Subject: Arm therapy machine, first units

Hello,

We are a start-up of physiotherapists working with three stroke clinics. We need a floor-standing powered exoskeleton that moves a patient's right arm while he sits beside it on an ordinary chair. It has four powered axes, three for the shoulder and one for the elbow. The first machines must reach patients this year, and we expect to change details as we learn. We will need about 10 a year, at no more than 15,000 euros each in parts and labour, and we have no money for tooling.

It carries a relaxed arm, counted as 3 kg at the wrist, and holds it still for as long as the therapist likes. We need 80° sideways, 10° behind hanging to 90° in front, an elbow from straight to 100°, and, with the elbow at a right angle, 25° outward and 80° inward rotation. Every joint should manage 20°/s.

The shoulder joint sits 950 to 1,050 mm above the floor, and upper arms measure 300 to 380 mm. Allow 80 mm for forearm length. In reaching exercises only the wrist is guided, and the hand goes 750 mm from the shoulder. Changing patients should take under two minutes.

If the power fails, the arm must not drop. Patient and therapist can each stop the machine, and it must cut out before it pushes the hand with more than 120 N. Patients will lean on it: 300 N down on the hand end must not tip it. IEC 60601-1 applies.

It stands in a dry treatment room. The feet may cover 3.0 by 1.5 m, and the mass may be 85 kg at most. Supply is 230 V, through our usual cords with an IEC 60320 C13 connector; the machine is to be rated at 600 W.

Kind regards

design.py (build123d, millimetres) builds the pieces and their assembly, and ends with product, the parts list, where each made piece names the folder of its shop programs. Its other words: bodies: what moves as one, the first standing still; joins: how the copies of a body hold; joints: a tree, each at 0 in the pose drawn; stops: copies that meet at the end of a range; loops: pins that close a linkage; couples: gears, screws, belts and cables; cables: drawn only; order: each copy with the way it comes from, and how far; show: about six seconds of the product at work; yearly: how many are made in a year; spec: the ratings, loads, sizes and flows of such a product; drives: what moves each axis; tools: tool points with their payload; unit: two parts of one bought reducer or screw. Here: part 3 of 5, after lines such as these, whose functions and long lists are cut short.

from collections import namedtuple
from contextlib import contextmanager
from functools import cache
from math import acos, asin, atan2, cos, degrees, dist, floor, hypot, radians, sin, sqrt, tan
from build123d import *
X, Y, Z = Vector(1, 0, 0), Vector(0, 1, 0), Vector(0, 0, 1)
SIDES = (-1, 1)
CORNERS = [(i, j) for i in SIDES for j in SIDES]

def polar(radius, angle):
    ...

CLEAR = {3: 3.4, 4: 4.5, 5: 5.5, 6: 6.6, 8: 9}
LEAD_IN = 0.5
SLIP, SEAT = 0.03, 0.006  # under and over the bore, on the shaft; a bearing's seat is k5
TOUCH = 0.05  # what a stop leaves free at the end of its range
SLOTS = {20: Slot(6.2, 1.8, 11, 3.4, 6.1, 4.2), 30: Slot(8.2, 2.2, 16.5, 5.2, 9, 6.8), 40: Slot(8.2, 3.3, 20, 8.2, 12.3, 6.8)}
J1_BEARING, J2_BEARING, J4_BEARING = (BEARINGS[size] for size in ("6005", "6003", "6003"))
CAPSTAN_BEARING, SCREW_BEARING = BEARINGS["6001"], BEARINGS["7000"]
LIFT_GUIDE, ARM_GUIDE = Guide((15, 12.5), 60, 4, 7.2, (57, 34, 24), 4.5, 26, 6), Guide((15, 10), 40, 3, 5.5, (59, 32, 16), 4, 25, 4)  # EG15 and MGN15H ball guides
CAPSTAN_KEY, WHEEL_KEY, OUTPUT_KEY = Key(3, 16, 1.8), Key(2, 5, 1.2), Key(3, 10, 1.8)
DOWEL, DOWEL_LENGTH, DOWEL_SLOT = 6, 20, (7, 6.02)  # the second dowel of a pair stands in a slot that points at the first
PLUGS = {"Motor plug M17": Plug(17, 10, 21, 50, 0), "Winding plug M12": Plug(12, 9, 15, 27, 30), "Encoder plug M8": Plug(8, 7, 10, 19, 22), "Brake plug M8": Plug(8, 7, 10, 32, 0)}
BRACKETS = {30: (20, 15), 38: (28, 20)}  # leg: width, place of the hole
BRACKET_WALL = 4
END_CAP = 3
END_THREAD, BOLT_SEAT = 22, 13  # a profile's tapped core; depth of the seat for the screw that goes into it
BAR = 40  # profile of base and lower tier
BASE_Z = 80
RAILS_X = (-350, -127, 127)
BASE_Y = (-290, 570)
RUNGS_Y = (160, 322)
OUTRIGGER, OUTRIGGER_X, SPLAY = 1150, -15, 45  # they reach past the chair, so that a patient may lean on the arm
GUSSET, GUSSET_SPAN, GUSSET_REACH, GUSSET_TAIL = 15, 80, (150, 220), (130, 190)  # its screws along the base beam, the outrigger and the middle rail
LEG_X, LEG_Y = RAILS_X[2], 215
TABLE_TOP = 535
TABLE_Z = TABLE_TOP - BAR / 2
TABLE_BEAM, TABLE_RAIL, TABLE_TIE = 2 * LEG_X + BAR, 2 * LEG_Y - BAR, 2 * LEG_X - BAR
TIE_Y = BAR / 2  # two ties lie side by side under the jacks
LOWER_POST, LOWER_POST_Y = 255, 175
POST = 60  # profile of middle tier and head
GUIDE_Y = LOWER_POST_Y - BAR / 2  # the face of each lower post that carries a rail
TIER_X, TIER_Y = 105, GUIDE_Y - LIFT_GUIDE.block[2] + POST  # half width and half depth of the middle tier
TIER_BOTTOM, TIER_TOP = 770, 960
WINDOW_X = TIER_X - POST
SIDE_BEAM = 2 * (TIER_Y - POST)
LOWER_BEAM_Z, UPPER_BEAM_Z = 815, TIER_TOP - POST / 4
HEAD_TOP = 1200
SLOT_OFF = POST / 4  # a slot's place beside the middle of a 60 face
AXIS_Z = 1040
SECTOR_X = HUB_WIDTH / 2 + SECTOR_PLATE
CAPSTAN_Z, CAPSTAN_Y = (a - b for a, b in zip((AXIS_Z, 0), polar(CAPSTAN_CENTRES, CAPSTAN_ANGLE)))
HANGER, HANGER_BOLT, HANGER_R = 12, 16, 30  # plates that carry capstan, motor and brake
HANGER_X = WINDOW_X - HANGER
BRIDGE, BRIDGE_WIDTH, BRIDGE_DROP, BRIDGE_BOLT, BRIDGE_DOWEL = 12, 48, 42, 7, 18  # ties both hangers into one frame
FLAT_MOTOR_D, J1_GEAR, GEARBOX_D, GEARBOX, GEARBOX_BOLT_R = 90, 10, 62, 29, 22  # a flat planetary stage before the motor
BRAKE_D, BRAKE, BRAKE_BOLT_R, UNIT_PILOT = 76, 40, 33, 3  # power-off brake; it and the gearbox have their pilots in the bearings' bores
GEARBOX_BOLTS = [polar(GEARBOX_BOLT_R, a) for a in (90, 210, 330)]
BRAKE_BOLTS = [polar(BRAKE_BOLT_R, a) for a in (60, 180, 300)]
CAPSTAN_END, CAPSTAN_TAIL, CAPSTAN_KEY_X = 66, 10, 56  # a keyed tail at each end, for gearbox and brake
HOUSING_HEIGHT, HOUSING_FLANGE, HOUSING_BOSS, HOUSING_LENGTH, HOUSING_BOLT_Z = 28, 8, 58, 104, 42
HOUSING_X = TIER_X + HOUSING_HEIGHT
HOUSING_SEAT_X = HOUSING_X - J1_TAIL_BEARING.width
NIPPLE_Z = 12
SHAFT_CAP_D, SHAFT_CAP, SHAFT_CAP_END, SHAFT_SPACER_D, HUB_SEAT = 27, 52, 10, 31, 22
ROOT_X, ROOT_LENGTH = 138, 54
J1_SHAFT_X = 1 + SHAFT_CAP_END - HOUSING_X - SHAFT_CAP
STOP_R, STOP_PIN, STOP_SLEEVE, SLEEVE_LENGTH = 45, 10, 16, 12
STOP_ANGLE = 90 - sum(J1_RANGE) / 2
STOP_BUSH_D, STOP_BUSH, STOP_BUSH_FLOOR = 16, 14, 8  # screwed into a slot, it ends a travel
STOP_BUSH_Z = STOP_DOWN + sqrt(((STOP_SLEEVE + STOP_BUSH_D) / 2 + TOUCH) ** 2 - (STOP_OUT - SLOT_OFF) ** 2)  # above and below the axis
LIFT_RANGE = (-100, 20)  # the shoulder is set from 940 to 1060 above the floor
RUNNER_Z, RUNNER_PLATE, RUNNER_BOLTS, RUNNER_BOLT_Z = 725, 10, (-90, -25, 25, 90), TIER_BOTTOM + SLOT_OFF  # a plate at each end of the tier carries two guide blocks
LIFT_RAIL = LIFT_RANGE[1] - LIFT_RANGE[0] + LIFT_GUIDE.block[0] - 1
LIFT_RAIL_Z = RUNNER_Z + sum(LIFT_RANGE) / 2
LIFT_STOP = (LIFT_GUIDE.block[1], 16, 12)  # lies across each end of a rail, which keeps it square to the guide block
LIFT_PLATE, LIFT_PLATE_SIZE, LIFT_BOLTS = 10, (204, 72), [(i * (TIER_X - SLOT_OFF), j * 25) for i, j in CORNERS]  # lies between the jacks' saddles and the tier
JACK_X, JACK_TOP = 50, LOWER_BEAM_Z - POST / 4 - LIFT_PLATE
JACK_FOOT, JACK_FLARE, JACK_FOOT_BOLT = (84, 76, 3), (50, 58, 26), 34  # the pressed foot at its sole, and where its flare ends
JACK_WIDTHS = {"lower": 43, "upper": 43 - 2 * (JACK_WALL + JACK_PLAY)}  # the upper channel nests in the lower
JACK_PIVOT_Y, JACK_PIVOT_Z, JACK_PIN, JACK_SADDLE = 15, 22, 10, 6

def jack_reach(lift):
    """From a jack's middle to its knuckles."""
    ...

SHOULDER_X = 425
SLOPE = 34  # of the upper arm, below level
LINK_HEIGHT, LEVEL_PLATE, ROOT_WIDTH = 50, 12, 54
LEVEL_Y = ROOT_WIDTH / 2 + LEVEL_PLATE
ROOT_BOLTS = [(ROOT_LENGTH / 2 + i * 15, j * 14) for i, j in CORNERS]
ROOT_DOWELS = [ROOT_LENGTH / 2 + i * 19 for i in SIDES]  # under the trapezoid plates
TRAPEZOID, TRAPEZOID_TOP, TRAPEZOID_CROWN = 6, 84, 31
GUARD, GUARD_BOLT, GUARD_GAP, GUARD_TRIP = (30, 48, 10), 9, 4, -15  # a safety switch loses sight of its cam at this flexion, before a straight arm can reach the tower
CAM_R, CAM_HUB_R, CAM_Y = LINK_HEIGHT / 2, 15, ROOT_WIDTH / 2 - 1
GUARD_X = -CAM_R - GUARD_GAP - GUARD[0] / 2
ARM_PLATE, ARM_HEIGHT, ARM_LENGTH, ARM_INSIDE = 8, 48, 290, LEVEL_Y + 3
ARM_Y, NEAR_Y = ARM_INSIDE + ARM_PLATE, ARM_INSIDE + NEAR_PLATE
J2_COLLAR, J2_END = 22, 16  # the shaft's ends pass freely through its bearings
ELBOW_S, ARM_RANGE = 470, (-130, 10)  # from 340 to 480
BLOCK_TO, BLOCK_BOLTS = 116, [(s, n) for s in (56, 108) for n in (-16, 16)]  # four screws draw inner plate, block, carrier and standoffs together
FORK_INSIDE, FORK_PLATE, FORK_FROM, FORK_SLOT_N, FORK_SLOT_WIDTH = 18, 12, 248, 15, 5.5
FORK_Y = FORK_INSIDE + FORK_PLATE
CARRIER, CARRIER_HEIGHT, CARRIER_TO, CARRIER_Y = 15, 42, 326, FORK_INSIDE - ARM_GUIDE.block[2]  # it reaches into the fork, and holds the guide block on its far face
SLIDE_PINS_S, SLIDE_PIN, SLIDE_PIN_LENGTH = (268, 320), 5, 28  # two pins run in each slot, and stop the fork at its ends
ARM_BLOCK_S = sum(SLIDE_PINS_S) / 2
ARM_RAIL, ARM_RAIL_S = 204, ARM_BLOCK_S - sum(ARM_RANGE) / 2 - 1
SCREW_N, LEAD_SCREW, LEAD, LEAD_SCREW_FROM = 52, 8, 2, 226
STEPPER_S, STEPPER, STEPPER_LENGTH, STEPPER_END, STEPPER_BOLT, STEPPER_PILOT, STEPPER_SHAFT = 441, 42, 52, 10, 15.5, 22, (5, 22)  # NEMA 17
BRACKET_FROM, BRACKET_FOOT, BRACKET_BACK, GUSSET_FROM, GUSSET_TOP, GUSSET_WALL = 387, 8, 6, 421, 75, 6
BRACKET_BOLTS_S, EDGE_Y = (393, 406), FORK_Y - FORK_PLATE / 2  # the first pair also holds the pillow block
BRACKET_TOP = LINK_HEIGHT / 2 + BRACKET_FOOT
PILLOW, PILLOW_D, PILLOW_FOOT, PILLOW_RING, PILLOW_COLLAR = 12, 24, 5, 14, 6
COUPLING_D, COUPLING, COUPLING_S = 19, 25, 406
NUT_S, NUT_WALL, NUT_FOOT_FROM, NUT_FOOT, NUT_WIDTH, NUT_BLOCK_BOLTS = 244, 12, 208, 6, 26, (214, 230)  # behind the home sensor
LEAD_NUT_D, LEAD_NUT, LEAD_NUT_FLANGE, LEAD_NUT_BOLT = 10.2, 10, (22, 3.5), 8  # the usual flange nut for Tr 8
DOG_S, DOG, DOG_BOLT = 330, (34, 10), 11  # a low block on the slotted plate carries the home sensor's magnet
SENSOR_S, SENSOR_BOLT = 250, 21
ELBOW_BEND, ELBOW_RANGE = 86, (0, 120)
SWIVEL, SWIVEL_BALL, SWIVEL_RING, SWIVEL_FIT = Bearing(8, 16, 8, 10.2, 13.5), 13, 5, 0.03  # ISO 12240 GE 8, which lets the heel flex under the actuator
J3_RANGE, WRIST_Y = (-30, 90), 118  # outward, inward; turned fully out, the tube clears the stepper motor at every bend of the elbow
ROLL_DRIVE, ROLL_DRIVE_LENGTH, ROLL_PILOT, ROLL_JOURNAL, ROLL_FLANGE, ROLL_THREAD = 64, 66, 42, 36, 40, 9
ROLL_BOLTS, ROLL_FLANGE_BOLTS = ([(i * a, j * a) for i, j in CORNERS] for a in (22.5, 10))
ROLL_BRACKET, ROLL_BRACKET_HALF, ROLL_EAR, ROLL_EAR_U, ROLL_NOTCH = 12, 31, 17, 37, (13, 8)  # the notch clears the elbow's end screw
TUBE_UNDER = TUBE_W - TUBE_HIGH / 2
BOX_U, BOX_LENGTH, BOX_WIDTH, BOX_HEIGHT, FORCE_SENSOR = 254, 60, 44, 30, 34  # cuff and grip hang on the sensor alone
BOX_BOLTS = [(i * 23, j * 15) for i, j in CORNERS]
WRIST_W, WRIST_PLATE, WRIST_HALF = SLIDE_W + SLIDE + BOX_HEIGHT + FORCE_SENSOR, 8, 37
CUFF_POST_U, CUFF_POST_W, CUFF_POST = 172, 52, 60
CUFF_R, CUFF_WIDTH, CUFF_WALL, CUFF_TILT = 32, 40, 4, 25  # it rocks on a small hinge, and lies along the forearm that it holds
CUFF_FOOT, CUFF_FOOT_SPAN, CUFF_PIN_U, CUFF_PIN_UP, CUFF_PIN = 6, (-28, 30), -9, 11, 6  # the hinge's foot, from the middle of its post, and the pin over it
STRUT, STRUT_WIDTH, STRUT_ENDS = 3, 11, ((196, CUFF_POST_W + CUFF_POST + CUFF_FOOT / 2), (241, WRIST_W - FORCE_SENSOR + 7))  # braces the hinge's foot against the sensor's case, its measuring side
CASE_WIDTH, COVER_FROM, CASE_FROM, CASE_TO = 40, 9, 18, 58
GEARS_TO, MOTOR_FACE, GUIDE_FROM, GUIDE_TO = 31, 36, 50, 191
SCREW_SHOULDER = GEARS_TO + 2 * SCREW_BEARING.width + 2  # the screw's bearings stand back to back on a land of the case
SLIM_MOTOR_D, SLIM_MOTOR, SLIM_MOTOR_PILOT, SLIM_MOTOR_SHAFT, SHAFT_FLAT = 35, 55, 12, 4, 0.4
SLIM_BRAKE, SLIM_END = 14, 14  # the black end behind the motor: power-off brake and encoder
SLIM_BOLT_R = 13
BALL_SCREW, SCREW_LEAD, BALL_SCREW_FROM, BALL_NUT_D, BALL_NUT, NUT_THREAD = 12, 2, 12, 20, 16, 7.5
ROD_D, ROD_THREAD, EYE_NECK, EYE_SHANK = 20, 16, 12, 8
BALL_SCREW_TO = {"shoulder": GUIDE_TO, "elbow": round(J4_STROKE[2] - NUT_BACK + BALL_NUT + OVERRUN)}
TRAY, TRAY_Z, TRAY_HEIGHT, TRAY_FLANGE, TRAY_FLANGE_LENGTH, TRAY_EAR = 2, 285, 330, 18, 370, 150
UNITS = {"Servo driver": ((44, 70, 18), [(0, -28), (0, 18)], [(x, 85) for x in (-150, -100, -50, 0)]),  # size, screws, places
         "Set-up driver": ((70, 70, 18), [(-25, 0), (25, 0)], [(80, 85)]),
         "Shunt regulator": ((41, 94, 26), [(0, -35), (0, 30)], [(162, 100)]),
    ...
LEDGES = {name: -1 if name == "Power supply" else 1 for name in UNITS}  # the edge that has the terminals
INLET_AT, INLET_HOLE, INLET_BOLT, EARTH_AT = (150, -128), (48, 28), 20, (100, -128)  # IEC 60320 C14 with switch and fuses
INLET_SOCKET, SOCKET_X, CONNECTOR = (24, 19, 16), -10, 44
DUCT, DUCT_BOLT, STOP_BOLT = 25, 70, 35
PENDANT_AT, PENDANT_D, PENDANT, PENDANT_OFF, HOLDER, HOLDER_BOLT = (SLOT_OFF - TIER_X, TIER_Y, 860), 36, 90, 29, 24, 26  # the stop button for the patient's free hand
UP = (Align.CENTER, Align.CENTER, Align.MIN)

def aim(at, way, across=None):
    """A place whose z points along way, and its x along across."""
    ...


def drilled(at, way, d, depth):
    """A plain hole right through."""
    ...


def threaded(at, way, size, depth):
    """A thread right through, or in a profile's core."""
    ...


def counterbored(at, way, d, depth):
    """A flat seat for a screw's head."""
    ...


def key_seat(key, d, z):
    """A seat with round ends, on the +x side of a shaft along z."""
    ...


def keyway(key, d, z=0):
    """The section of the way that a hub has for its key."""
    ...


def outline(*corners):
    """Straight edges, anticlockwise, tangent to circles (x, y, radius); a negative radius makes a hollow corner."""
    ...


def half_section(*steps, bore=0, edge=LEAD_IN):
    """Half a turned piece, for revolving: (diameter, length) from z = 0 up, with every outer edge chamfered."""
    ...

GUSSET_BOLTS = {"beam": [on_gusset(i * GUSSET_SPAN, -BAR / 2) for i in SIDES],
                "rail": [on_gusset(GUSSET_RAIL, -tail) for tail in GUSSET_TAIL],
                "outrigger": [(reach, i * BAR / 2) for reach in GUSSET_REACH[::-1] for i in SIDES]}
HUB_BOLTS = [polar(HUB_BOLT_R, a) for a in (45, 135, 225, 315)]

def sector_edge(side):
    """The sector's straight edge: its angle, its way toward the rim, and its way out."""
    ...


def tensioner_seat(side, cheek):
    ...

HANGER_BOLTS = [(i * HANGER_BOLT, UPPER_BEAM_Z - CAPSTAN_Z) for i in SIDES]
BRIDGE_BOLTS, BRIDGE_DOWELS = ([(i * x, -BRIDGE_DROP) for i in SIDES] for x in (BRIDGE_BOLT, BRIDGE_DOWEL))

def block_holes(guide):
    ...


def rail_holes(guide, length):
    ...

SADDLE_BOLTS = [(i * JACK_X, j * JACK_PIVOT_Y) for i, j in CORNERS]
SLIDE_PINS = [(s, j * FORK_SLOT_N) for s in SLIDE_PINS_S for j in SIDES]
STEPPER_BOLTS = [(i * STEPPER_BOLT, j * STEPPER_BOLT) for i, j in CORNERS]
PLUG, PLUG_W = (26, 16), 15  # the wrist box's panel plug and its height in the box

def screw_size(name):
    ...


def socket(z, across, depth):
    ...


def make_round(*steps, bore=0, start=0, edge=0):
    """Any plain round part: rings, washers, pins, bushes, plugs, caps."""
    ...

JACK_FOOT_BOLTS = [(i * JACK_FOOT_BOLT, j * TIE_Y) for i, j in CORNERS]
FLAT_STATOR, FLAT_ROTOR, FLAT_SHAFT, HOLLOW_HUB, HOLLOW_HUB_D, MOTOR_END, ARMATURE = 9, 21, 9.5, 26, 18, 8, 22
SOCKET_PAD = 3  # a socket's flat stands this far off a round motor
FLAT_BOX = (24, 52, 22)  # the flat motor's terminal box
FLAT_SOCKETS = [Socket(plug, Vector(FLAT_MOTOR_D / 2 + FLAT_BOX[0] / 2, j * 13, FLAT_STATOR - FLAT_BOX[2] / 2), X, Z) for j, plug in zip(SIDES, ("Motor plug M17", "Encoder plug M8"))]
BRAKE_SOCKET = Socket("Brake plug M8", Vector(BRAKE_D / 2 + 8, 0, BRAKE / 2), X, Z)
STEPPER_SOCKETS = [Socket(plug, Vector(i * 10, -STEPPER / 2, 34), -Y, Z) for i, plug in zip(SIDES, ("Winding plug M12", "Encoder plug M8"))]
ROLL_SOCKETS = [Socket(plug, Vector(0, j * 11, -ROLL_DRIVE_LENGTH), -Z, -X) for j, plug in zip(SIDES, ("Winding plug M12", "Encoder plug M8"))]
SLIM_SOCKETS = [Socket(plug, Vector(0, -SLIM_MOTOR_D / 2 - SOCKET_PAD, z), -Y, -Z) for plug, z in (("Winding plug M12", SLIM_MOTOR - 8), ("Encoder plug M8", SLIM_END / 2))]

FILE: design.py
SLIM_MOTOR_THREADS = [polar(SLIM_BOLT_R, a) for a in range(0, 360, 90)]


def lead_socket(socket, pad=0):
    """The threaded nose onto which a plug's nut is screwed."""
    plug = PLUGS[socket.plug]
    with Locations(aim(socket.at, socket.out)):
        Cylinder(plug.thread / 2, plug.reach, align=UP)
        if pad:
            Cylinder(plug.d / 2, pad, align=(Align.CENTER, Align.CENTER, Align.MAX))


def make_plug(name):
    thread, reach, d, high, outlet = PLUGS[name]
    with BuildPart() as plug:
        revolve(half_section((d, reach + 3), (d - 2, high - reach - 3)), Axis.Z)
        if outlet:
            with Locations(aim((0, 0, high - d / 2), X)):
                Cylinder(d / 2 - 1.5, outlet, align=UP)
        Cylinder(thread / 2, reach + 2, align=UP, mode=Mode.SUBTRACT)
    return plug.part


def make_flat_motor_stator():
    with BuildPart() as stator:
        revolve(half_section((FLAT_MOTOR_D, FLAT_STATOR), bore=FLAT_SHAFT + 0.1, edge=0), Axis.Z)
        with Locations((FLAT_MOTOR_D / 2, 0, FLAT_STATOR)):
            Box(*FLAT_BOX, align=(Align.CENTER, Align.CENTER, Align.MAX))
        for socket in FLAT_SOCKETS:
            lead_socket(socket)
    return stator.part


def make_flat_motor_rotor():
    reach = WINDOW_X + GEARBOX - CAPSTAN_END - 1
    return make_round((FLAT_SHAFT, reach + FLAT_STATOR + 0.5), (FLAT_MOTOR_D - 2, FLAT_ROTOR), start=-reach, edge=LEAD_IN)


def unit_body(d, length):
    with BuildPart() as body:
        revolve(Pos(0, 0, -UNIT_PILOT) * half_section((CAPSTAN_BEARING.shoulder - SLIP, UNIT_PILOT), (d, length), bore=FLAT_SHAFT + 0.1), Axis.Z)
        with Locations((0, 0, -UNIT_PILOT)):
            Cylinder(HOLLOW_HUB_D / 2 + 0.2, UNIT_PILOT + HOLLOW_HUB + 0.3, align=UP, mode=Mode.SUBTRACT)
    return body.part


def make_gearbox_case():
    body = unit_body(GEARBOX_D, GEARBOX)
    with BuildPart() as case:
        add(body)
        for x, y in GEARBOX_BOLTS:
            threaded((x, y, 0), Z, 5, 10)
    return case.part


def make_hollow_hub():
    """The gearbox's output, or the brake's hub; it floats on the capstan's tail."""
    with BuildPart() as hub:
        revolve(half_section((HOLLOW_HUB_D, HOLLOW_HUB), bore=CAPSTAN_TAIL), Axis.Z)
        extrude(keyway(CAPSTAN_KEY, CAPSTAN_TAIL), HOLLOW_HUB, mode=Mode.SUBTRACT)
    return hub.part


def make_brake_case():
    body = unit_body(BRAKE_D, BRAKE)
    with BuildPart() as case:
        add(body)
        with Locations(BRAKE_SOCKET.at):
            Box(12, 16, 16, align=(Align.MAX, Align.CENTER, Align.CENTER))
        with Locations((2 - BRAKE_D / 2, 0, 12)):  # the release lever, with which the therapist lowers the arm
            Box(45, 12, 5, align=(Align.MAX, Align.CENTER, Align.MIN))
        lead_socket(BRAKE_SOCKET)
        for x, y in BRAKE_BOLTS:
            drilled((x, y, 0), Z, CLEAR[4], BRAKE)
    return case.part


def make_key(key):
    with BuildPart() as part:
        extrude(key_seat(key, 2 * key.seat, 0), key.width)
    return part.part


def make_slim_motor():
    with BuildPart() as motor:
        revolve(Pos(0, 0, -2) * half_section((SLIM_MOTOR_PILOT - SLIP, 2), (SLIM_MOTOR_D, SLIM_MOTOR), bore=SLIM_MOTOR_SHAFT + 0.1, edge=0), Axis.Z)
        with Locations((0, 0, MOTOR_END)):
            Cylinder(ARMATURE / 2 + 0.5, SLIM_MOTOR - 2 * MOTOR_END, align=UP, mode=Mode.SUBTRACT)
        for x, y in SLIM_MOTOR_THREADS:
            threaded((x, y, 0), Z, 2.5, 6)
        lead_socket(SLIM_SOCKETS[0], 2 * SOCKET_PAD)
    return motor.part


def make_slim_encoder():
    with BuildPart() as encoder:
        revolve(half_section((SLIM_MOTOR_D, SLIM_END), edge=1), Axis.Z)
        lead_socket(SLIM_SOCKETS[1], 2 * SOCKET_PAD)
    return encoder.part


def square_frame(side, corner):
    with BuildSketch() as frame:
        Rectangle(side, side)
        chamfer(frame.vertices(), corner)
    return frame.sketch


def make_stepper_stator():
    with BuildPart() as motor:
        extrude(square_frame(STEPPER, 3), STEPPER_LENGTH)
        Cylinder((STEPPER_PILOT - SLIP) / 2, 2, align=(Align.CENTER, Align.CENTER, Align.MAX))
        for socket in STEPPER_SOCKETS:
            lead_socket(socket)
        Hole(STEPPER_SHAFT[0] / 2 + 0.05)
        with Locations((0, 0, MOTOR_END)):
            Cylinder(ARMATURE / 2 + 0.5, STEPPER_LENGTH - 2 * MOTOR_END, align=UP, mode=Mode.SUBTRACT)
        for x, y in STEPPER_BOLTS:
            threaded((x, y, 0), Z, 3, 5)
    return motor.part


def make_rotation_drive():
    with BuildPart() as case:
        extrude(square_frame(ROLL_DRIVE, 3), -ROLL_DRIVE_LENGTH)
        Cylinder((ROLL_PILOT - SLIP) / 2, ROLL_BRACKET, align=UP)
        Cylinder(ROLL_JOURNAL / 2 + 0.03, 2 * ROLL_BRACKET, mode=Mode.SUBTRACT)
        for socket in ROLL_SOCKETS:
            lead_socket(socket)
        for x, y in ROLL_BOLTS:
            threaded((x, y, 0), -Z, 4, 10)
    return case.part


def make_rotation_output():
    with BuildPart() as output:
        revolve(Pos(0, 0, 0.2 - ROLL_BRACKET) * half_section((ROLL_JOURNAL, 2 * ROLL_BRACKET), (ROLL_FLANGE, TUBE_UNDER - ROLL_BRACKET - 0.2)), Axis.Z)
        for x, y in ROLL_FLANGE_BOLTS:
            threaded((x, y, TUBE_UNDER), -Z, 5, ROLL_THREAD)
    return output.part


def make_armature(shaft, reach, length):
    with BuildPart() as rotor:
        revolve(Pos(0, 0, -reach) * half_section((shaft, reach + MOTOR_END + 0.2), (ARMATURE, length - 2 * MOTOR_END - 0.4), (shaft, MOTOR_END - 1), edge=0), Axis.Z)
        with Locations((shaft - SHAFT_FLAT, 0, -reach)):
            Box(shaft, shaft, reach - 3, align=UP, mode=Mode.SUBTRACT)
    return rotor.part


def make_stepper_encoder():
    with BuildPart() as encoder:
        extrude(square_frame(STEPPER, 3), STEPPER_END)
    return encoder.part


def make_coupling():
    with BuildPart() as coupling:
        revolve(half_section((COUPLING_D, COUPLING), bore=STEPPER_SHAFT[0]), Axis.Z)
        counterbored((0, 0, 0), Z, LEAD_SCREW, COUPLING / 2)
    return coupling.part


def make_lead_nut():
    with BuildPart() as nut:
        revolve(Pos(0, 0, -LEAD_NUT_FLANGE[1]) * half_section(LEAD_NUT_FLANGE, (LEAD_NUT_D, LEAD_NUT), bore=LEAD_SCREW + 0.1, edge=0.3), Axis.Z)
        with GridLocations(0, 2 * LEAD_NUT_BOLT, 1, 2):
            Hole(CLEAR[3] / 2)
    return nut.part


def make_pillow_block():
    """Its axis is z, and its foot lies toward -x."""
    foot = BRACKET_TOP - SCREW_N
    with BuildPart() as pillow:
        with BuildSketch():
            add(outline((0, 0, PILLOW_D / 2), (foot + 1, PILLOW_D / 2 + 1, 1), (foot + 1, -PILLOW_D / 2 - 1, 1)))
            with Locations((foot, 0)):
                Rectangle(PILLOW_FOOT, 2 * FORK_Y - 2, align=(Align.MIN, Align.CENTER))
            Circle(PILLOW_RING / 2 + 0.03, mode=Mode.SUBTRACT)
        extrude(amount=PILLOW / 2, both=True)
        for j in SIDES:
            drilled((foot, j * EDGE_Y, 0), X, CLEAR[4], PILLOW_FOOT)
    return pillow.part


PILLOW_SET = Vector(PILLOW_RING / 2, 0, PILLOW + PILLOW_COLLAR / 2)


def make_pillow_ring():
    with BuildPart() as ring:
        revolve(half_section((PILLOW_RING, PILLOW + PILLOW_COLLAR), bore=LEAD_SCREW + SLIP, edge=0.3), Axis.Z)
        threaded(PILLOW_SET, -X, 3, PILLOW_RING / 2)
    return ring.part


def make_safety_switch():
    """It senses at the middle of its +x edge, opposite its lead."""
    with BuildPart() as switch:
        with BuildSketch():
            RectangleRounded(*GUARD[:2], 2)
            with GridLocations(2 * GUARD_BOLT, 0, 2, 1):
                Circle(CLEAR[3] / 2, mode=Mode.SUBTRACT)
        extrude(amount=GUARD[2])
    return switch.part


OUTPUT_KEY_Z = (CASE_FROM + GEARS_TO) / 2 + 0.5


def make_ball_screw(name):
    steps = (SCREW_BEARING.bore, SCREW_SHOULDER - BALL_SCREW_FROM), (BALL_SCREW, BALL_SCREW_TO[name] - SCREW_SHOULDER)
    with BuildPart() as screw:
        revolve(Pos(0, 0, BALL_SCREW_FROM) * half_section(*steps, edge=0), Axis.Z)
        extrude(key_seat(OUTPUT_KEY, SCREW_BEARING.bore, OUTPUT_KEY_Z), OUTPUT_KEY.width, mode=Mode.SUBTRACT)
    return screw.part


def make_swivel_ball():
    with BuildPart() as ball:
        Sphere(SWIVEL_BALL / 2)
        Cylinder(SWIVEL_BALL, SWIVEL.width, mode=Mode.INTERSECT)
        Hole(SWIVEL.bore / 2)
    return ball.part


def make_swivel_ring():
    with BuildPart() as ring:
        Cylinder(SWIVEL.outside / 2, SWIVEL_RING)
        Sphere(SWIVEL_BALL / 2 + SLIP, mode=Mode.SUBTRACT)
    return ring.part


def make_ball_nut():
    return make_round((BALL_NUT_D, BALL_NUT), (ROD_THREAD, NUT_THREAD), bore=BALL_SCREW + 0.1)


STRUT_SEAT = Vector(STRUT_ENDS[1][0] - BOX_U, -BOX_WIDTH / 2, STRUT_ENDS[1][1] - WRIST_W + FORCE_SENSOR)


def make_force_sensor():
    with BuildPart() as sensor:
        with BuildSketch():
            RectangleRounded(BOX_LENGTH, BOX_WIDTH, 4)
        extrude(amount=FORCE_SENSOR)
        for u, y in BOX_BOLTS:
            threaded((u, y, 0), Z, 5, 10)
            threaded((u, y, FORCE_SENSOR), -Z, 5, 10)
        threaded(STRUT_SEAT, Y, 3, 8)
    return sensor.part


def make_grease_nipple():
    with BuildPart() as nipple:
        revolve(Pos(0, 0, -3) * half_section((4, 3), (3.6, 5), (6, 5), edge=0.3), Axis.Z)
        with BuildSketch():
            RegularPolygon(3, 6, major_radius=False)
        extrude(amount=3)
    return nipple.part


def make_unit(name):
    size, screws, _ = UNITS[name]
    with BuildPart() as unit:
        Box(*size, align=UP)
        with Locations((0, LEDGES[name] * size[1] / 2, size[2])):  # the ledge of its terminals
            Box(size[0] - 10, 20, size[2] / 2, mode=Mode.SUBTRACT)
        for x, y in screws:
            threaded((x, y, 0), Z, 4, 8)
    return unit.part


def make_mains_inlet():
    with BuildPart() as inlet:
        Box(INLET_HOLE[0] - 0.6, INLET_HOLE[1] - 0.6, 32, align=UP)
        with BuildSketch():
            RectangleRounded(INLET_HOLE[0] + 8, 2 * INLET_BOLT + 10, 5)
            with GridLocations(0, 2 * INLET_BOLT, 1, 2):
                Circle(CLEAR[3] / 2, mode=Mode.SUBTRACT)
        extrude(amount=-3)
        with Locations((SOCKET_X, 0, -3)):
            Box(*INLET_SOCKET, align=UP, mode=Mode.SUBTRACT)
    return inlet.part


def make_cord_connector():
    with BuildPart() as connector:
        Box(INLET_SOCKET[0] + 0.06, INLET_SOCKET[1] - 0.4, INLET_SOCKET[2], align=UP)
        with BuildSketch():
            RectangleRounded(30, 24, 5)
        extrude(amount=-CONNECTOR + 14)
        with Locations((0, 0, -CONNECTOR)):
            Cone(5, 7, 14, align=UP)
    return connector.part


def make_cable_tie(bundle, pad=0):
    """A tie drawn tight round a bundle that runs along z; pad: how far an adhesive mount reaches from the bundle's middle toward -x."""
    with BuildPart() as tie:
        Cylinder(bundle / 2 + 1.2, 3.6)
        with Locations((0, bundle / 2 + 2.5)):
            Box(5, 4.4, 5.4)
        if pad:
            with Locations((-pad, 0)):
                Box(pad - bundle / 2 + 0.5, 12, 12, align=(Align.MIN, Align.CENTER, Align.CENTER))
        Hole(bundle / 2)
    return tie.part


def make_wire_duct():
    with BuildPart() as duct:
        Box(TABLE_TIE - 10, DUCT, DUCT, align=UP)
        with Locations((0, 0, 2)):
            Box(TABLE_TIE, DUCT - 3, DUCT, align=UP, mode=Mode.SUBTRACT)
        with Locations((0, 0, 8)), GridLocations(10, 0, 19, 1):
            Box(4, 2 * DUCT, 12, align=UP, mode=Mode.SUBTRACT)
        with GridLocations(2 * DUCT_BOLT, 0, 2, 1):
            Hole(CLEAR[6] / 2)
    return duct.part


STOP_BOX, STOP_BOX_LENGTH, STOP_BOX_TOP, RESET_AT, KEY_SWITCH_AT = 46, 118, 14, -54, -84


def make_stop_station():
    with BuildPart() as station:
        with BuildSketch():
            RectangleRounded(2 * STOP_BOLT + 18, 28, 4)
            with GridLocations(2 * STOP_BOLT, 0, 2, 1):
                Circle(CLEAR[6] / 2, mode=Mode.SUBTRACT)
        extrude(amount=BRACKET_WALL)
        with BuildSketch():
            with Locations((0, STOP_BOX_TOP)):
                RectangleRounded(54, STOP_BOX_LENGTH, 5, align=(Align.CENTER, Align.MAX))
        extrude(amount=STOP_BOX)
    return station.part


def make_pendant_holder():
    with BuildPart() as holder:
        with BuildSketch():
            RectangleRounded(24, 2 * HOLDER_BOLT + 18, 4)
            with GridLocations(0, 2 * HOLDER_BOLT, 1, 2):
                Circle(CLEAR[6] / 2, mode=Mode.SUBTRACT)
        extrude(amount=BRACKET_WALL)
        with BuildSketch(Plane.XZ):  # a fork, whose mouth lets the lead out
            with Locations((0, PENDANT_OFF)):
                Circle(PENDANT_OFF - 1)
                Circle(PENDANT_D / 2 + 0.5, mode=Mode.SUBTRACT)
                Rectangle(12, PENDANT_OFF, align=(Align.CENTER, Align.MIN), mode=Mode.SUBTRACT)
        extrude(amount=HOLDER / 2, both=True)
    return holder.part


def make_home_sensor():
    with BuildPart() as sensor:
        Box(2 * SENSOR_BOLT + 8, ARM_PLATE, 3, align=UP)
        Box(2 * SENSOR_BOLT - 8, ARM_PLATE, 22, align=UP)
        with GridLocations(2 * SENSOR_BOLT, 0, 2, 1):
            Hole(CLEAR[3] / 2)
    return sensor.part


def make_panel_plug():
    with BuildPart() as plug:
        Box(PLUG[0] + 6, PLUG[1] + 6, 14, align=UP)
        Box(PLUG[0] - 0.4, PLUG[1] - 0.4, 8, align=(Align.CENTER, Align.CENTER, Align.MAX))
        with BuildSketch(Plane.YZ):  # barbs behind the wall
            Polygon(*[(j * (PLUG[1] / 2 + out), z) for j, out, z in ((-1, 0.35, -3.1), (-1, -0.3, -6), (1, -0.3, -6), (1, 0.35, -3.1))], align=None)
        extrude(amount=3, both=True)
    return plug.part


# ================================================================ putting it together
PLACES, BODIES, JOINS, ORDER, NAMED = {}, {}, [], [[]], {}


def listed(vector):
    return [round(v, 5) for v in vector]


@contextmanager
def on_the_bench(name, way, travel, last=None):
    """What is put in here is built aside, and then comes in as one; last is a short move that frees it from its place."""
    ORDER.append([])
    yield
    steps, way_in = ORDER.pop(), {"path": [list(last), listed(way * travel)]} if last else {"from": listed(way), "travel": travel}
    ORDER[-1] += [{"group": name, "steps": steps}, {"put": ["@" + name], **way_in}]


class Link:
    """A body and the frame in which its pieces are placed. Each call adds copies, and their step of the order of assembly."""

    def __init__(self, body, frame=Location()):
        self.body, self.frame = body, frame
        BODIES.setdefault(body, [])

    def point(self, at):
        return (self.frame * Pos(Vector(at))).position

    def way(self, way):
        return (self.point(way) - self.frame.position).normalized()

    def add(self, piece, place):
        PLACES.setdefault(piece, []).append(self.frame * place)
        BODIES[self.body].append(f"{piece}-{len(PLACES[piece])}")
        return BODIES[self.body][-1]

    def step(self, names, way=None, travel=60, via=(), **more):
        """via: further moves, outward, where the way in isn't straight."""
        if via:
            more["path"] = [listed(self.way(move) * move.length) for move in (way * travel, *via)]
        elif way:
            more.update({"from": listed(self.way(way)), "travel": travel})
        ORDER[-1].append({"put": list(names), **more})

    def put(self, piece, place, way=None, travel=60, join=None, **more):
        name = self.add(piece, place)
        self.step([name], way, travel, **more)
        if join:
            JOINS.append([name, *join])
        return name

    def screws(self, piece, points, out, travel=None, via=()):
        names = [self.add(piece, aim(at, out)) for at in points]
        self.step(names, out, travel or screw_size(piece)[2] + 2, via)
        return names

    def hammer_nut(self, at, out, run, cell, via=(), piece="Hammer nut"):
        """Dropped into the slot that runs along run, and turned a quarter."""
        at = Vector(at) - out * SLOTS[cell].lip
        self.put(piece, aim(at, out, run.cross(out)), out, 10, via=via, turn={"at": listed(self.point(at)), "axis": listed(self.way(out)), "angle": 90})

    def bracket(self, leg, corner, a, b, cells, crossing=None, via=()):
        """A corner bracket with its legs along a and b; crossing is the run of a slot that lies across the second leg; via is its way in where room is short."""
        corner, hole = Vector(corner), BRACKETS[leg][1]
        self.hammer_nut(corner + a * hole, b, a, cells[0], via)
        self.hammer_nut(corner + b * hole, a, crossing or b, cells[1], via)
        self.put(f"Corner bracket {leg}", aim(corner, b, a), a + b, 0.5 if via else 4, via=via)
        for run, out in ((a, b), (b, a)):
            self.screws("Button screw M6x12", [corner + run * hole + out * BRACKET_WALL], out, leg - hole + 19, via)

    def bearing(self, size, at, out, inner, seat=None, shaft=None, travel=75):
        """A bearing whose outer ring stays with this link, and whose inner ring turns with inner. It is pushed by the rings that are tight: in seat, or on shaft."""
        rings = [self.add(f"Bearing {size} outer ring", aim(at, out)), Link(inner.body, self.frame).add(f"Bearing {size} inner ring", aim(at, out))]
        self.step(rings, out, travel)
        JOINS.extend([ring, piece, "press"] for ring, piece in zip(rings, (seat, shaft)) if piece)
        return rings

    def key(self, key, d, place, shaft, via=()):
        """A key in the seat of a shaft, whose axis and x are those of place."""
        out = (place * Pos(X)).position - place.position
        self.put(f"Key {key.width}x{key.length}", place * Pos(d / 2 - key.seat, 0, 0), out, key.seat + 0.3 if via else 10, (shaft, "press"), via=via)

    def plug(self, socket, unit):
        """A lead's plug on a unit that stands at this place; gives the last two points of the lead."""
        plug, at = PLUGS[socket.plug], unit + socket.at
        self.put(socket.plug, aim(at, socket.out, socket.outlet), socket.out, plug.reach + 2)
        end, way = (at + socket.out * (plug.high - plug.d / 2) + socket.outlet * plug.outlet, socket.outlet) if plug.outlet else (at + socket.out * plug.high, socket.out)
        return [(self.body, self.point(end + way * step)) for step in (8, 0)]

    def washered(self, piece, at, out):
        """A screw on a large washer; gives the names of both."""
        size = int(screw_size(piece)[1])
        return self.put(f"Large washer M{size}", aim(at, out), out, 10), *self.screws(piece, [Vector(at) + out * LARGE_WASHER[size][1]], out)

    def stop_bush(self, at, out, cell):
        """An end stop in an upright slot."""
        self.hammer_nut(at, out, Z, cell)
        bush = self.put("Stop bush", aim(at, out), out, 10)
        self.screws("Cap screw M6x16", [Vector(at) + out * STOP_BUSH_FLOOR], out)
        return bush


LARGE_WASHER = {4: (12, 1), 5: (15, 1.2), 6: (18, 1.6), 8: (24, 2)}  # ISO 7093


def upright(x, y, z, side=-1):
    """A flat piece standing in the x-z plane, its thickness running from y toward side."""
    return aim((x, y, z), side * Y, X)


ARM_FRAME = Pos(SHOULDER_X, 0, AXIS_Z) * Rot(0, SLOPE, 0)  # x is s, along the upper arm; z is n, across it
FOREARM_FRAME = ARM_FRAME * Pos(ELBOW_S, 0, 0) * Rot(0, -ELBOW_BEND, 0)
tower, tier = Link("tower"), Link("tier")
tray = Link("tower", aim((-LEG_X - BAR / 2 - TRAY, 0, TRAY_Z), X, Y))
shoulder = Link("shoulder link", Pos(0, 0, AXIS_Z))
sector = Link("shoulder link", aim((0, 0, AXIS_Z), -X, -Z))
j1_capstan, j1_rotor = Link("abduction capstan"), Link("abduction rotor")
upper_arm = Link("upper arm", ARM_FRAME)
fork, length_screw = Link("elbow fork", ARM_FRAME), Link("length screw", ARM_FRAME)
cranks = Link("elbow cranks", FOREARM_FRAME)
forearm = Link("forearm", FOREARM_FRAME)
wrist = Link("wrist", FOREARM_FRAME)
cuff = Link("cuff", FOREARM_FRAME * Pos(CUFF_POST_U + CUFF_PIN_U, WRIST_Y, CUFF_POST_W + CUFF_POST + CUFF_FOOT + CUFF_PIN_UP) * Rot(0, -CUFF_TILT, 0))
BOLT_HEAD = BAR / 2 - BOLT_SEAT
PENDANT_SEAT = Vector(PENDANT_AT) + (0, PENDANT_OFF, HOLDER / 2)


def end_bolts(points, out):
    tower.screws("Cap screw M8x45", [Vector(at) + out * BOLT_HEAD for at in points], out, 60)


def foot(at, run):
    """A levelling foot under the slot at this place, its block slid in from the end that run points to."""
    at = Vector(at)
    tower.put("Slot block", aim(at + Z * SLOTS[BAR].lip, -Z, run.cross(Z)), run, 50)
    tower.put("Levelling foot", Pos(at.X, at.Y, 0), -Z, 15)


def cap_beam(beam, x0, x1, y, z):
    for i, x in zip(SIDES, (x0 - BAR / 2, x1 + BAR / 2)):
        tower.put("End cap 40", aim((x, y, z), i * X, Y), i * X, 10, (beam, "press"))


def build_base():
    under = BASE_Z - BAR / 2
    rail = lambda x: aim((x, BASE_Y[0] + BAR / 2, BASE_Z), Y, -X)
    beams = [tower.put("Base beam", aim((RAILS_X[0] - BAR / 2, BASE_Y[0], BASE_Z), X, -Y))]
    tower.put("Base rail", rail(RAILS_X[0]) * Rot(0, 0, 180), Y)
    for y in RUNGS_Y:
        tower.put("Base rung", aim((RAILS_X[0] + BAR / 2, y, BASE_Z), X, Y), Z)
    for x in RAILS_X[1:]:
        tower.put("Base rail", rail(x), Z)
    beams.append(tower.put("Base beam", aim((RAILS_X[0] - BAR / 2, BASE_Y[1], BASE_Z), X, Y), Y))
    end_bolts([(RAILS_X[0], y, BASE_Z) for y in RUNGS_Y], -X)
    end_bolts([(RAILS_X[1], y, BASE_Z) for y in RUNGS_Y], X)
    tower.bracket(38, (RAILS_X[0] + BAR / 2, RUNGS_Y[0] - BAR / 2, BASE_Z), X, -Y, (BAR, BAR))
    for j, y, beam in zip(SIDES, BASE_Y, beams):
        end_bolts([(x, y, BASE_Z) for x in RAILS_X], j * Y)
        root, out = Vector(OUTRIGGER_X, y + j * BAR / 2, under), Vector(*polar(1, j * SPLAY))
        across = Vector(*polar(1, j * (SPLAY - 90)))
        outrigger = tower.put("Outrigger", aim(root + Z * BAR / 2, out, across), out)
        slots = {"beam": X, "rail": Y, "outrigger": out}
        points = [(root + out * u - across * v, slots[bar]) for bar, bolts in GUSSET_BOLTS.items() for u, v in bolts]
        for at, slot in points:
            tower.hammer_nut(at, -Z, slot, BAR)
        tower.put("Outrigger plate", aim(root - Z * GUSSET * (j > 0), j * Z, out), -Z, 20)
        tower.screws("Cap screw M6x25", [at - Z * GUSSET for at, _ in points], -Z)
        foot((RAILS_X[0], y, under), -X)
        foot((RAILS_X[2], y, under), X)
        foot(root + out * (OUTRIGGER - 30) + across * BAR / 2, out)
        tower.put("End cap 80x40", aim(root + Z * BAR / 2 + out * OUTRIGGER, out, across), out, 10, (outrigger, "press"))
        cap_beam(beam, RAILS_X[0], RAILS_X[2], y, BASE_Z)


def build_lower_tier():
    for i, j in CORNERS:
        NAMED["leg", i, j] = tower.put("Leg", Pos(i * LEG_X, j * LEG_Y, BASE_Z + BAR / 2), Z)
    end_bolts([(i * LEG_X, j * LEG_Y, BASE_Z) for i, j in CORNERS], -Z)
    with on_the_bench("table", Z, 60):
        beams = [tower.put("Table beam", aim((-TABLE_BEAM / 2, -LEG_Y, TABLE_Z), X, -Y))]
        for i in SIDES:
            tower.put("Table rail", aim((i * LEG_X, i * TABLE_RAIL / 2, TABLE_Z), -i * Y, i * X), Z)
        beams.append(tower.put("Table beam", aim((-TABLE_BEAM / 2, LEG_Y, TABLE_Z), X, Y), Y))
        for j, beam in zip(SIDES, beams):
            NAMED["table tie", j] = tower.put("Table tie", aim((-TABLE_TIE / 2, j * TIE_Y, TABLE_Z), X, Y), Z)
            end_bolts([(i * LEG_X, j * LEG_Y, TABLE_Z) for i in SIDES], j * Y)
            cap_beam(beam, -LEG_X, LEG_X, j * LEG_Y, TABLE_Z)
        for i in SIDES:
            end_bolts([(i * LEG_X, j * TIE_Y, TABLE_Z) for j in SIDES], i * X)
            tower.bracket(38, (i * TABLE_TIE / 2, -TIE_Y - BAR / 2, TABLE_Z), -i * X, -Y, (BAR, BAR))
        for i, j in CORNERS:
            NAMED["lower post", i, j] = tower.put("Lower post", aim((i * LEG_X, j * LOWER_POST_Y, TABLE_TOP), Z, i * X), Z)
            tower.bracket(38, (i * LEG_X, j * (LOWER_POST_Y + BAR / 2), TABLE_TOP), Z, j * Y, (BAR, BAR), crossing=X)
            tower.bracket(38, (i * LEG_X, j * GUIDE_Y, TABLE_TOP), Z, -j * Y, (BAR, BAR))
        face = Vector(0, -TIE_Y, TABLE_TOP - BAR)
        for i in SIDES:
            tower.hammer_nut(face + X * i * DUCT_BOLT, -Z, X, BAR)
        tower.put("Wire duct", aim(face, -Z, X), -Z)
        tower.screws("Button screw M6x10", [face + Vector(i * DUCT_BOLT, 0, -2) for i in SIDES], -Z, 35)
    for i, j in CORNERS:
        tower.bracket(38, (i * (LEG_X - BAR / 2), j * LEG_Y, TABLE_TOP - BAR), -i * X, -Z, (BAR, BAR))
        tower.bracket(38, (i * LEG_X, j * (LEG_Y - BAR / 2), TABLE_TOP - BAR), -j * Y, -Z, (BAR, BAR))


Jack = namedtuple("Jack", "drive screw nut arms motor thread")
JACK_ENDS = {-1: "near", 1: "far"}

def jack_pivot(level, j):
    return Vector(0, j * JACK_PIVOT_Y, TABLE_TOP + JACK_PIVOT_Z if level == "lower" else JACK_TOP - JACK_PIVOT_Z)


def jack_knuckle_at(j):
    return Vector(0, j * jack_reach(0), (TABLE_TOP + JACK_TOP) / 2)


def build_jack(name, x):
    """A bought scissor jack."""
    base, top, drive, screw, nut = (Link(body, Pos(x, 0, 0)) for body in (tower.body, tier.body, f"{name} drive", f"{name} screw", f"{name} nut"))
    arms = {(level, j): Link(f"{name} {level} {JACK_ENDS[j]} arm", base.frame) for level in JACK_WIDTHS for j in SIDES}
    points = [Vector(u, v, TABLE_TOP) for u, v in JACK_FOOT_BOLTS]
    for at in points:
        base.hammer_nut(at, Z, X, BAR)
    motor = [drive.add("Jack drive", aim(jack_knuckle_at(1), Y, X)), screw.add("Jack screw", aim(jack_knuckle_at(1), Y, X))]
    ends = [base.add("Jack foot", Pos(0, 0, TABLE_TOP)), top.add("Jack saddle", aim(Z * JACK_TOP, -Z, X)), nut.add("Jack nut", aim(jack_knuckle_at(-1), Y, X))]
    channels = [arm.add(f"Jack {level} arm", aim(jack_pivot(level, j), X * (-j if level == "lower" else j), jack_knuckle_at(j) - jack_pivot(level, j))) for (level, j), arm in arms.items()]
    base.step([*ends, *channels, *motor], Z, 280)
    base.screws("Button screw M6x12", [at + Z * JACK_FOOT[2] for at in points], Z, 40)
    return Jack(drive, screw, nut, arms, motor, [motor[1], ends[2]])


def build_lift_stops(end):
    """Each post has a stop for its guide block at this end of the lift, so that the jacks can't rack the tier."""
    _, high, thick = LIFT_STOP
    for i, j in CORNERS:
        at, out = Vector(i * LEG_X, j * GUIDE_Y, RUNNER_Z + LIFT_RANGE[end > 0] + end * ((LIFT_GUIDE.block[0] + high) / 2 + TOUCH)), -j * Y
        tower.hammer_nut(at, out, Z, BAR)
        NAMED["lift stop", i, j, end] = tower.put("Lift stop", aim(at, out, X), out, 10)
        tower.screws("Button screw M6x20", [at + out * thick], out, via=[i * X * 60])


def build_lift():
    for i, j in CORNERS:
        middle = Vector(i * LEG_X, j * GUIDE_Y, LIFT_RAIL_Z)
        points = [middle + Z * z for z in rail_holes(LIFT_GUIDE, LIFT_RAIL)]
        for at in points:
            tower.hammer_nut(at, -j * Y, Z, BAR, piece="Hammer nut M4")
        tower.put("Lift rail", aim(middle, -j * Y, Z), -j * Y, 20)
        tower.screws("Cap screw M4x16", [at - Y * j * LIFT_GUIDE.floor for at in points], -j * Y, 25)
    build_lift_stops(-1)
    NAMED["jacks"] = [build_jack(name, i * JACK_X) for name, i in zip(("left jack", "right jack"), SIDES)]
    tier.put("Lift plate", Pos(0, 0, JACK_TOP), Z)
    tier.screws("Countersunk screw M6x16", [(x, y, JACK_TOP + LIFT_PLATE) for x, y in SADDLE_BOLTS], Z)


def hanger_points(i):
    return [Vector(i * WINDOW_X, CAPSTAN_Y + u, CAPSTAN_Z + v) for u, v in HANGER_BOLTS]


def build_abduction_drive():
    """Capstan, gear motor and brake in one dowelled frame; z runs along the capstan, toward the motor."""
    frame = aim((0, CAPSTAN_Y, CAPSTAN_Z), X, Y)
    fixed, turning, rotor = (Link(link.body, frame) for link in (tier, j1_capstan, j1_rotor))
    clocked = Rot(0, 0, 90)  # the ropes' holes stand upright

    def tie(k):
        for x, y in BRIDGE_DOWELS:
            fixed.put(f"Dowel 6x{DOWEL_LENGTH}", aim((x, y, k * (WINDOW_X - 1)), -k * Z), k * Z, 30, (bridge, "press"))
        fixed.screws("Countersunk screw M5x25", [(x, y, k * WINDOW_X) for x, y in BRIDGE_BOLTS], k * Z)

    with on_the_bench("abduction drive", X, 220):
        capstan = turning.put("Abduction capstan", clocked)
        for k in SIDES:
            fixed.bearing("6001", Z * k * HANGER_X, k * Z, turning, shaft=capstan)
            turning.key(CAPSTAN_KEY, CAPSTAN_TAIL, clocked * Pos(0, 0, k * CAPSTAN_KEY_X), capstan)
        with on_the_bench("abduction motor", X, 120):
            bridge = fixed.put("Hanger bridge", Pos(0, -BRIDGE_DROP))
            fixed.put("Motor hanger", Pos(0, 0, HANGER_X), Z, 20)
            tie(1)
            face = Pos(0, 0, WINDOW_X + GEARBOX)
            NAMED["J1 motor"] = [fixed.add("Flat motor stator", face), rotor.add("Flat motor rotor", face)]
            NAMED["J1 output"] = turning.add("Flat gearbox output", clocked * Pos(0, 0, WINDOW_X))
            fixed.step([*NAMED["J1 motor"], NAMED["J1 output"], fixed.add("Flat gearbox case", Pos(0, 0, WINDOW_X))], Z, 20)
            fixed.screws("Countersunk screw M5x20", [(x, y, HANGER_X) for x, y in GEARBOX_BOLTS], -Z)
        fixed.put("Bearing hanger", Pos(0, 0, -WINDOW_X), -Z, 40)
        tie(-1)
        brake = Link(tier.body, frame * aim((0, 0, -WINDOW_X), -Z, X))
        case = brake.add("Brake case", Location())
        fixed.step([case, turning.add("Brake hub", clocked * Pos(0, 0, -WINDOW_X - HOLLOW_HUB))], -Z, 30)
        brake.screws("Cap screw M4x50", [(x, y, BRAKE) for x, y in BRAKE_BOLTS], Z)
        NAMED["brake plug"] = brake.plug(BRAKE_SOCKET, Vector())
        NAMED["J1 plugs"] = [fixed.plug(socket, face.position) for socket in FLAT_SOCKETS]


def build_middle_tier():
    cell, post_x, post_y = POST // 2, TIER_X - POST / 2, TIER_Y - POST / 2
    with on_the_bench("middle tier", Z, 110):
        posts = {}
        for j in SIDES:
            posts[-1, j] = tier.put("Middle post", Pos(-post_x, j * post_y, TIER_BOTTOM), Y if j > 0 else None)
            if j < 0:
                for z in (LOWER_BEAM_Z, UPPER_BEAM_Z):
                    tier.put("Side beam", aim((-post_x, -SIDE_BEAM / 2, z), Y, X), Y)
        for j in SIDES:
            for z in (TIER_BOTTOM + POST / 2, TIER_TOP - POST / 2):
                tier.put("Cross member", aim((-WINDOW_X, j * post_y, z), X, Y), X)
            posts[1, j] = tier.put("Middle post", Pos(post_x, j * post_y, TIER_BOTTOM), X)
        for at in hanger_points(-1):
            tier.hammer_nut(at, X, Y, cell)
        build_abduction_drive()
        NAMED["side beam"] = tier.put("Side beam", aim((post_x, -SIDE_BEAM / 2, LOWER_BEAM_Z), Y, X), X, 80)
        with on_the_bench("last side beam", X, 80):
            tier.put("Side beam", aim((post_x, -SIDE_BEAM / 2, UPPER_BEAM_Z), Y, X))
            for at in hanger_points(1):
                tier.hammer_nut(at, -X, Y, cell)
        for i in SIDES:
            tier.screws("Button screw M6x20", [at - X * i * HANGER for at in hanger_points(i)], -i * X)
        for i, j in CORNERS:
            y = j * (post_y + SLOT_OFF)
            tier.bracket(30, (i * WINDOW_X, y, TIER_TOP - POST), -i * X, -Z, (cell, cell), via=[j * Y * 60])
            tier.bracket(38, (i * WINDOW_X, y, TIER_BOTTOM + POST), -i * X, Z, (cell, cell), via=[j * Y * 60])
            tier.bracket(30, (i * (post_x + SLOT_OFF), j * SIDE_BEAM / 2, LOWER_BEAM_Z + cell / 2), -j * Y, Z, (cell, cell))
            tier.bracket(30, (i * (post_x + SLOT_OFF), j * SIDE_BEAM / 2, UPPER_BEAM_Z - cell / 2), -j * Y, -Z, (cell, cell))
            tier.put("End cap 60", Pos(i * post_x, j * post_y, TIER_TOP - END_CAP), Z, 10, (posts[i, j], "press"))
        for x, y in LIFT_BOLTS:
            tier.hammer_nut((x, y, JACK_TOP + LIFT_PLATE), -Z, Y, cell)
        for j in SIDES:
            face, inward = j * SIDE_BEAM / 2, -j * Y
            for x in RUNNER_BOLTS:
                tier.hammer_nut((x, face, RUNNER_BOLT_Z), inward, X if abs(x) < WINDOW_X else Z, cell)
            tier.put("Runner plate", upright(0, face + RUNNER_PLATE * (j < 0), RUNNER_Z), inward, 20)
            tier.screws("Button screw M6x16", [(x, face - j * RUNNER_PLATE, RUNNER_BOLT_Z) for x in RUNNER_BOLTS], inward)
            for i in SIDES:
                NAMED["lift block", i, j] = tier.put("Lift block", aim((i * LEG_X, j * GUIDE_Y, RUNNER_Z), inward, Z), -inward, 20)
                tier.screws("Cap screw M4x14", [(i * LEG_X + x, face - j * RUNNER_PLATE, RUNNER_Z + z) for x, z in block_holes(LIFT_GUIDE)], inward)
    for i in SIDES:
        tier.screws("Button screw M6x16", [(x, y, JACK_TOP) for x, y in LIFT_BOLTS if x * i > 0], -Z, via=[i * X * 100])
    build_lift_stops(1)
    for i, j in CORNERS:
        tower.put("End cap 40", Pos(i * LEG_X, j * LOWER_POST_Y, TABLE_TOP + LOWER_POST), Z, 10, (NAMED["lower post", i, j], "press"))


def build_head():
    cell, post_x, posts, housings = POST // 2, TIER_X - POST / 2, {}, {}
    for i in SIDES:
        posts[i] = tier.put("Head post", aim((i * post_x, 0, TIER_TOP), Z, i * X), Z)
        for k, j in CORNERS:
            tier.bracket(30, (i * post_x + k * SLOT_OFF, j * POST / 2, TIER_TOP), j * Y, Z, (cell, cell))
        points = [Vector(i * TIER_X, j * SLOT_OFF, AXIS_Z + k * HOUSING_BOLT_Z) for j, k in CORNERS]
        for at in points:
            tier.hammer_nut(at, i * X, Z, cell)
        housings[i] = tier.put("Bearing housing", aim((i * TIER_X, 0, AXIS_Z), i * X, Z), i * X)
        tier.screws("Cap screw M6x16", [at + X * i * HOUSING_FLANGE for at in points], i * X)
        tier.put("Grease nipple", aim((i * (TIER_X + NIPPLE_Z), 0, AXIS_Z + HOUSING_BOSS / 2), Z, Y), Z, 10)
    stop = lambda k: tier.stop_bush((WINDOW_X, -SLOT_OFF, AXIS_Z + k * STOP_BUSH_Z), -X, cell)
    NAMED["abduction stops"] = [stop(-1)]
    with on_the_bench("abduction fork", Z, 300, last=(0, -9, 6)):
        lever = sector.put("Abduction fork", Location())
        hub = sector.put("Sector hub", Pos(0, 0, -SECTOR_X), -Z, 70)
        sector.screws("Cap screw M5x70", [(x, y, -SECTOR_X) for x, y in HUB_BOLTS], -Z)
        for x, y in HUB_BOLTS:
            sector.put("Large washer M5", Pos(x, y, SECTOR_X), Z, 20)
            sector.put("Lock nut M5", Pos(x, y, SECTOR_X + LARGE_WASHER[5][1]), Z, 20)
        for side, cheek in CORNERS:
            seat, out = tensioner_seat(side, cheek), -sector_edge(side)[1]
            sector.put("Insert M4", aim(seat, out), out, 12, (lever, "press"))  # melted in with a hot tip
            sector.put("Rope tensioner", aim(seat, out), out, 12)
        at = Vector(*polar(STOP_R, STOP_ANGLE))
        NAMED["stop sleeve"] = sector.put("Stop sleeve", Pos(at - Z * (SECTOR_X + SLEEVE_LENGTH)), -Z, 20)
        sector.put("Stop pin", Pos(at - Z * (SECTOR_X + SLEEVE_LENGTH + 2)), -Z, 80)
        sector.washered("Button screw M5x10", at + Z * SECTOR_X, Z)
    NAMED["abduction stops"].append(stop(1))
    with on_the_bench("abduction shaft", X, 330):
        shaft = shoulder.put("Abduction shaft", aim((J1_SHAFT_X, 0, 0), X, Z))
        block = shoulder.put("Root block", aim((ROOT_X, 0, 0), X, Z), X, 80)
        JOINS.append([shoulder.put("Spring pin 8x50", Pos(ROOT_X + ROOT_LENGTH / 2, 0, -LINK_HEIGHT / 2), Z, 60, (shaft, "press")), block, "press"])
        shoulder.put("Shaft spacer", aim((HOUSING_SEAT_X + J1_BEARING.width, 0, 0), X), -X, 330)
        tier.bearing("6005", (HOUSING_SEAT_X + J1_BEARING.width, 0, AXIS_Z), -X, shoulder, shaft=shaft, travel=330)
    JOINS.append([tier.bearing("6204", (-HOUSING_SEAT_X, 0, AXIS_Z), -X, shoulder)[0], housings[-1], "glue"])  # with retaining compound
    JOINS.append([shoulder.put("Spring pin 8x35", Pos(0, 0, -17.5), Z, 70, (shaft, "press")), hub, "press"])
    shoulder.put("Shaft cap", aim((-HOUSING_X - SHAFT_CAP, 0, 0), X), -X)
    shoulder.screws("Countersunk screw M8x25", [(-HOUSING_X - SHAFT_CAP, 0, 0)], -X)
    top = HEAD_TOP - END_CAP - POST
    tier.put("Cross member", aim((-WINDOW_X, 0, top + POST / 2), X, Y), Z, 80)
    for i in SIDES:
        tier.bracket(30, (i * WINDOW_X, -SLOT_OFF, top), -i * X, -Z, (cell, cell))
        tier.put("End cap 60", Pos(i * post_x, 0, HEAD_TOP - END_CAP), Z, 10, (posts[i], "press"))


def build_level_link():
    plates = NAMED["level plates"] = {}
    for j in SIDES[::-1]:
        plates[j] = shoulder.put("Level plate", upright(SHOULDER_X, j * ROOT_WIDTH / 2, 0, j), j * Y)
        for x in ROOT_DOWELS:
            shoulder.put("Dowel 6x26", aim((ROOT_X + x, j * LEVEL_Y, 0), -j * Y), j * Y, 30)
        shoulder.put("Trapezoid plate", upright(ROOT_X, j * LEVEL_Y + TRAPEZOID * (j > 0), 0), j * Y)
        shoulder.screws("Hex bolt M6x30", [(ROOT_X + x, j * (LEVEL_Y + TRAPEZOID), z) for x, z in ROOT_BOLTS], j * Y)
        if j > 0:
            shoulder.put("Safety switch", upright(SHOULDER_X + GUARD_X, ROOT_WIDTH / 2, 0), -Y)
            shoulder.screws("Cap screw M3x16", [(SHOULDER_X + GUARD_X + i * GUARD_BOLT, ROOT_WIDTH / 2 - GUARD[2], 0) for i in SIDES], -Y)
    cam = Link(upper_arm.body, ARM_FRAME * upright(0, CAM_Y, 0) * Rot(0, 0, 270 - GUARD_TRIP))
    cam.put("Switch cam", Location(), -X)
    with on_the_bench("flexion shaft", -Y, 110):
        shaft = upper_arm.put("Flexion shaft", aim((0, 0.5 - NEAR_Y, 0), Y))
        shoulder.bearing("6003", (SHOULDER_X, J2_BEARING.width - LEVEL_Y, 0), -Y, upper_arm, plates[-1], shaft)
    shoulder.bearing("6003", (SHOULDER_X, LEVEL_Y - J2_BEARING.width, 0), Y, upper_arm, plates[1], shaft)
    cam.screws("Set screw M5x12", [((SLIP - J2_COLLAR) / 2 - 12, 0, GUARD[2] / 2)], -X, 20)
    for j in SIDES:
        upper_arm.put("Flexion spacer", aim((0, j * LEVEL_Y, 0), j * Y), j * Y, 20)


def build_fork():
    """The fork runs on a ball guide, whose block is screwed to the carrier; the carrier's pins stand in the slots."""
    far = fork.put("Heel bracket", upright(ELBOW_S, FORK_Y, 0))
    fork.put("Arm rail", aim((ARM_RAIL_S, FORK_INSIDE, 0), -Y, X), -Y, 20)
    fork.screws("Cap screw M3x12", [(ARM_RAIL_S + s, FORK_INSIDE - ARM_GUIDE.floor, 0) for s in rail_holes(ARM_GUIDE, ARM_RAIL)], -Y, 20)
    upper_arm.put("Arm guide block", aim((ARM_BLOCK_S, FORK_INSIDE, 0), -Y, X), -X, 80)
    with on_the_bench("slide carrier", -Y, 40):
        carrier = upper_arm.put("Slide carrier", upright(0, CARRIER_Y, 0))
        NAMED["slide pins"] = [upper_arm.put(f"Dowel {SLIDE_PIN}x{SLIDE_PIN_LENGTH}", aim((s, CARRIER_Y, n), -Y), -Y, 30, (carrier, "press")) for s, n in SLIDE_PINS]
        upper_arm.put("Nut block", upright(0, NUT_WIDTH / 2, 0), Z, 20)
        upper_arm.screws("Cap screw M5x16", [(s, CARRIER_Y - CARRIER / 2, CARRIER_HEIGHT / 2 + NUT_FOOT) for s in NUT_BLOCK_BOLTS], Z)
    upper_arm.screws("Cap screw M3x18", [(ARM_BLOCK_S + s, CARRIER_Y - CARRIER, n) for s, n in block_holes(ARM_GUIDE)], -Y)
    NAMED["fork plates"] = fork.put("Slotted plate", upright(ELBOW_S, -FORK_INSIDE, 0), -Y), far
    dog = fork.put("Sensor dog", Pos(DOG_S, -EDGE_Y, LINK_HEIGHT / 2), Z, 20)
    fork.screws("Cap screw M4x16", [(DOG_S + i * DOG_BOLT, -EDGE_Y, LINK_HEIGHT / 2 + DOG[1]) for i in SIDES], Z)
    fork.put("Home magnet", Pos(DOG_S, -EDGE_Y, LINK_HEIGHT / 2 + DOG[1]), Z, 10, (dog, "glue"))


def build_length_drive():
    fixed, turning, nut = (Link(link.body, ARM_FRAME * aim(Z * SCREW_N, X, Z)) for link in (fork, length_screw, upper_arm))  # z runs along the screw
    pillow_s, bolt_s = BRACKET_BOLTS_S
    with on_the_bench("length motor", fork.way(Z), 60):
        fork.put("Motor bracket", upright(0, FORK_Y, 0))
        face = Pos(0, 0, STEPPER_S)
        motor = NAMED["stepper"] = [fixed.add("Stepper stator", face), turning.add("Stepper rotor", face)]
        NAMED["stepper end"] = fixed.add("Stepper encoder", face * Pos(0, 0, STEPPER_LENGTH))
        fixed.step([*motor, NAMED["stepper end"]], Z, 40)
        fixed.screws("Cap screw M3x10", [(x, y, STEPPER_S - BRACKET_BACK) for x, y in STEPPER_BOLTS], -Z)
        coupling = turning.put("Shaft coupling", Pos(0, 0, COUPLING_S), -Z, 20, (motor[1], "clamp"))
        NAMED["stepper plugs"] = [fixed.plug(socket, face.position) for socket in STEPPER_SOCKETS]
    for j in SIDES:
        fork.washered("Cap screw M4x16", (bolt_s, j * EDGE_Y, BRACKET_TOP), Z)
    ring = turning.add("Pillow block ring", Pos(0, 0, pillow_s - PILLOW / 2))
    fixed.step([fixed.add("Pillow block", Pos(0, 0, pillow_s)), ring], X, 40)
    fork.screws("Cap screw M4x20", [(pillow_s, j * EDGE_Y, BRACKET_TOP + PILLOW_FOOT) for j in SIDES], Z)
    screw = NAMED["lead screw"] = [turning.add("Lead screw", Pos(0, 0, LEAD_SCREW_FROM)), nut.add("Lead nut", Pos(0, 0, NUT_S))]
    fixed.step(screw, -Z, 200)
    JOINS.append([coupling, screw[0], "clamp"])
    turning.screws("Set screw M3x3", [(LEAD_SCREW / 2 + 3, 0, pillow_s - PILLOW / 2 + PILLOW_SET.Z)], X, 25)
    nut.screws("Cap screw M3x12", [(0, j * LEAD_NUT_BOLT, NUT_S - LEAD_NUT_FLANGE[1]) for j in SIDES], -Z)


def build_upper_arm():
    upper_arm.put("Inner arm plate", upright(0, ARM_Y, 0), Y)
    NAMED["arm block"] = upper_arm.put("Arm block", upright(0, ARM_INSIDE, 0), X, 100)
    with on_the_bench("length unit", -Y, 120):
        build_fork()
        build_length_drive()
    for s, n in BLOCK_BOLTS:
        upper_arm.put("Arm standoff", aim((s, CARRIER_Y - CARRIER, n), -Y), -Y, 20)
    upper_arm.screws("Cap screw M5x80", [(s, ARM_Y, n) for s, n in BLOCK_BOLTS], Y)
    NAMED["arm plate"] = upper_arm.put("Upper arm plate", upright(0, -ARM_INSIDE, 0), -Y)
    upper_arm.screws("Countersunk screw M5x25", [(s, -NEAR_Y, n) for s, n in BLOCK_BOLTS], -Y)
    for j, face in zip(SIDES, (-NEAR_Y, ARM_Y)):
        upper_arm.washered("Hex bolt M8x16", (0, face, 0), j * Y)
    y = -ARM_INSIDE - ARM_PLATE / 2
    upper_arm.put("Home sensor", Pos(SENSOR_S, y, ARM_HEIGHT / 2), Z, 20)
    upper_arm.screws("Button screw M3x8", [(SENSOR_S + i * SENSOR_BOLT, y, ARM_HEIGHT / 2 + 3) for i in SIDES], Z)
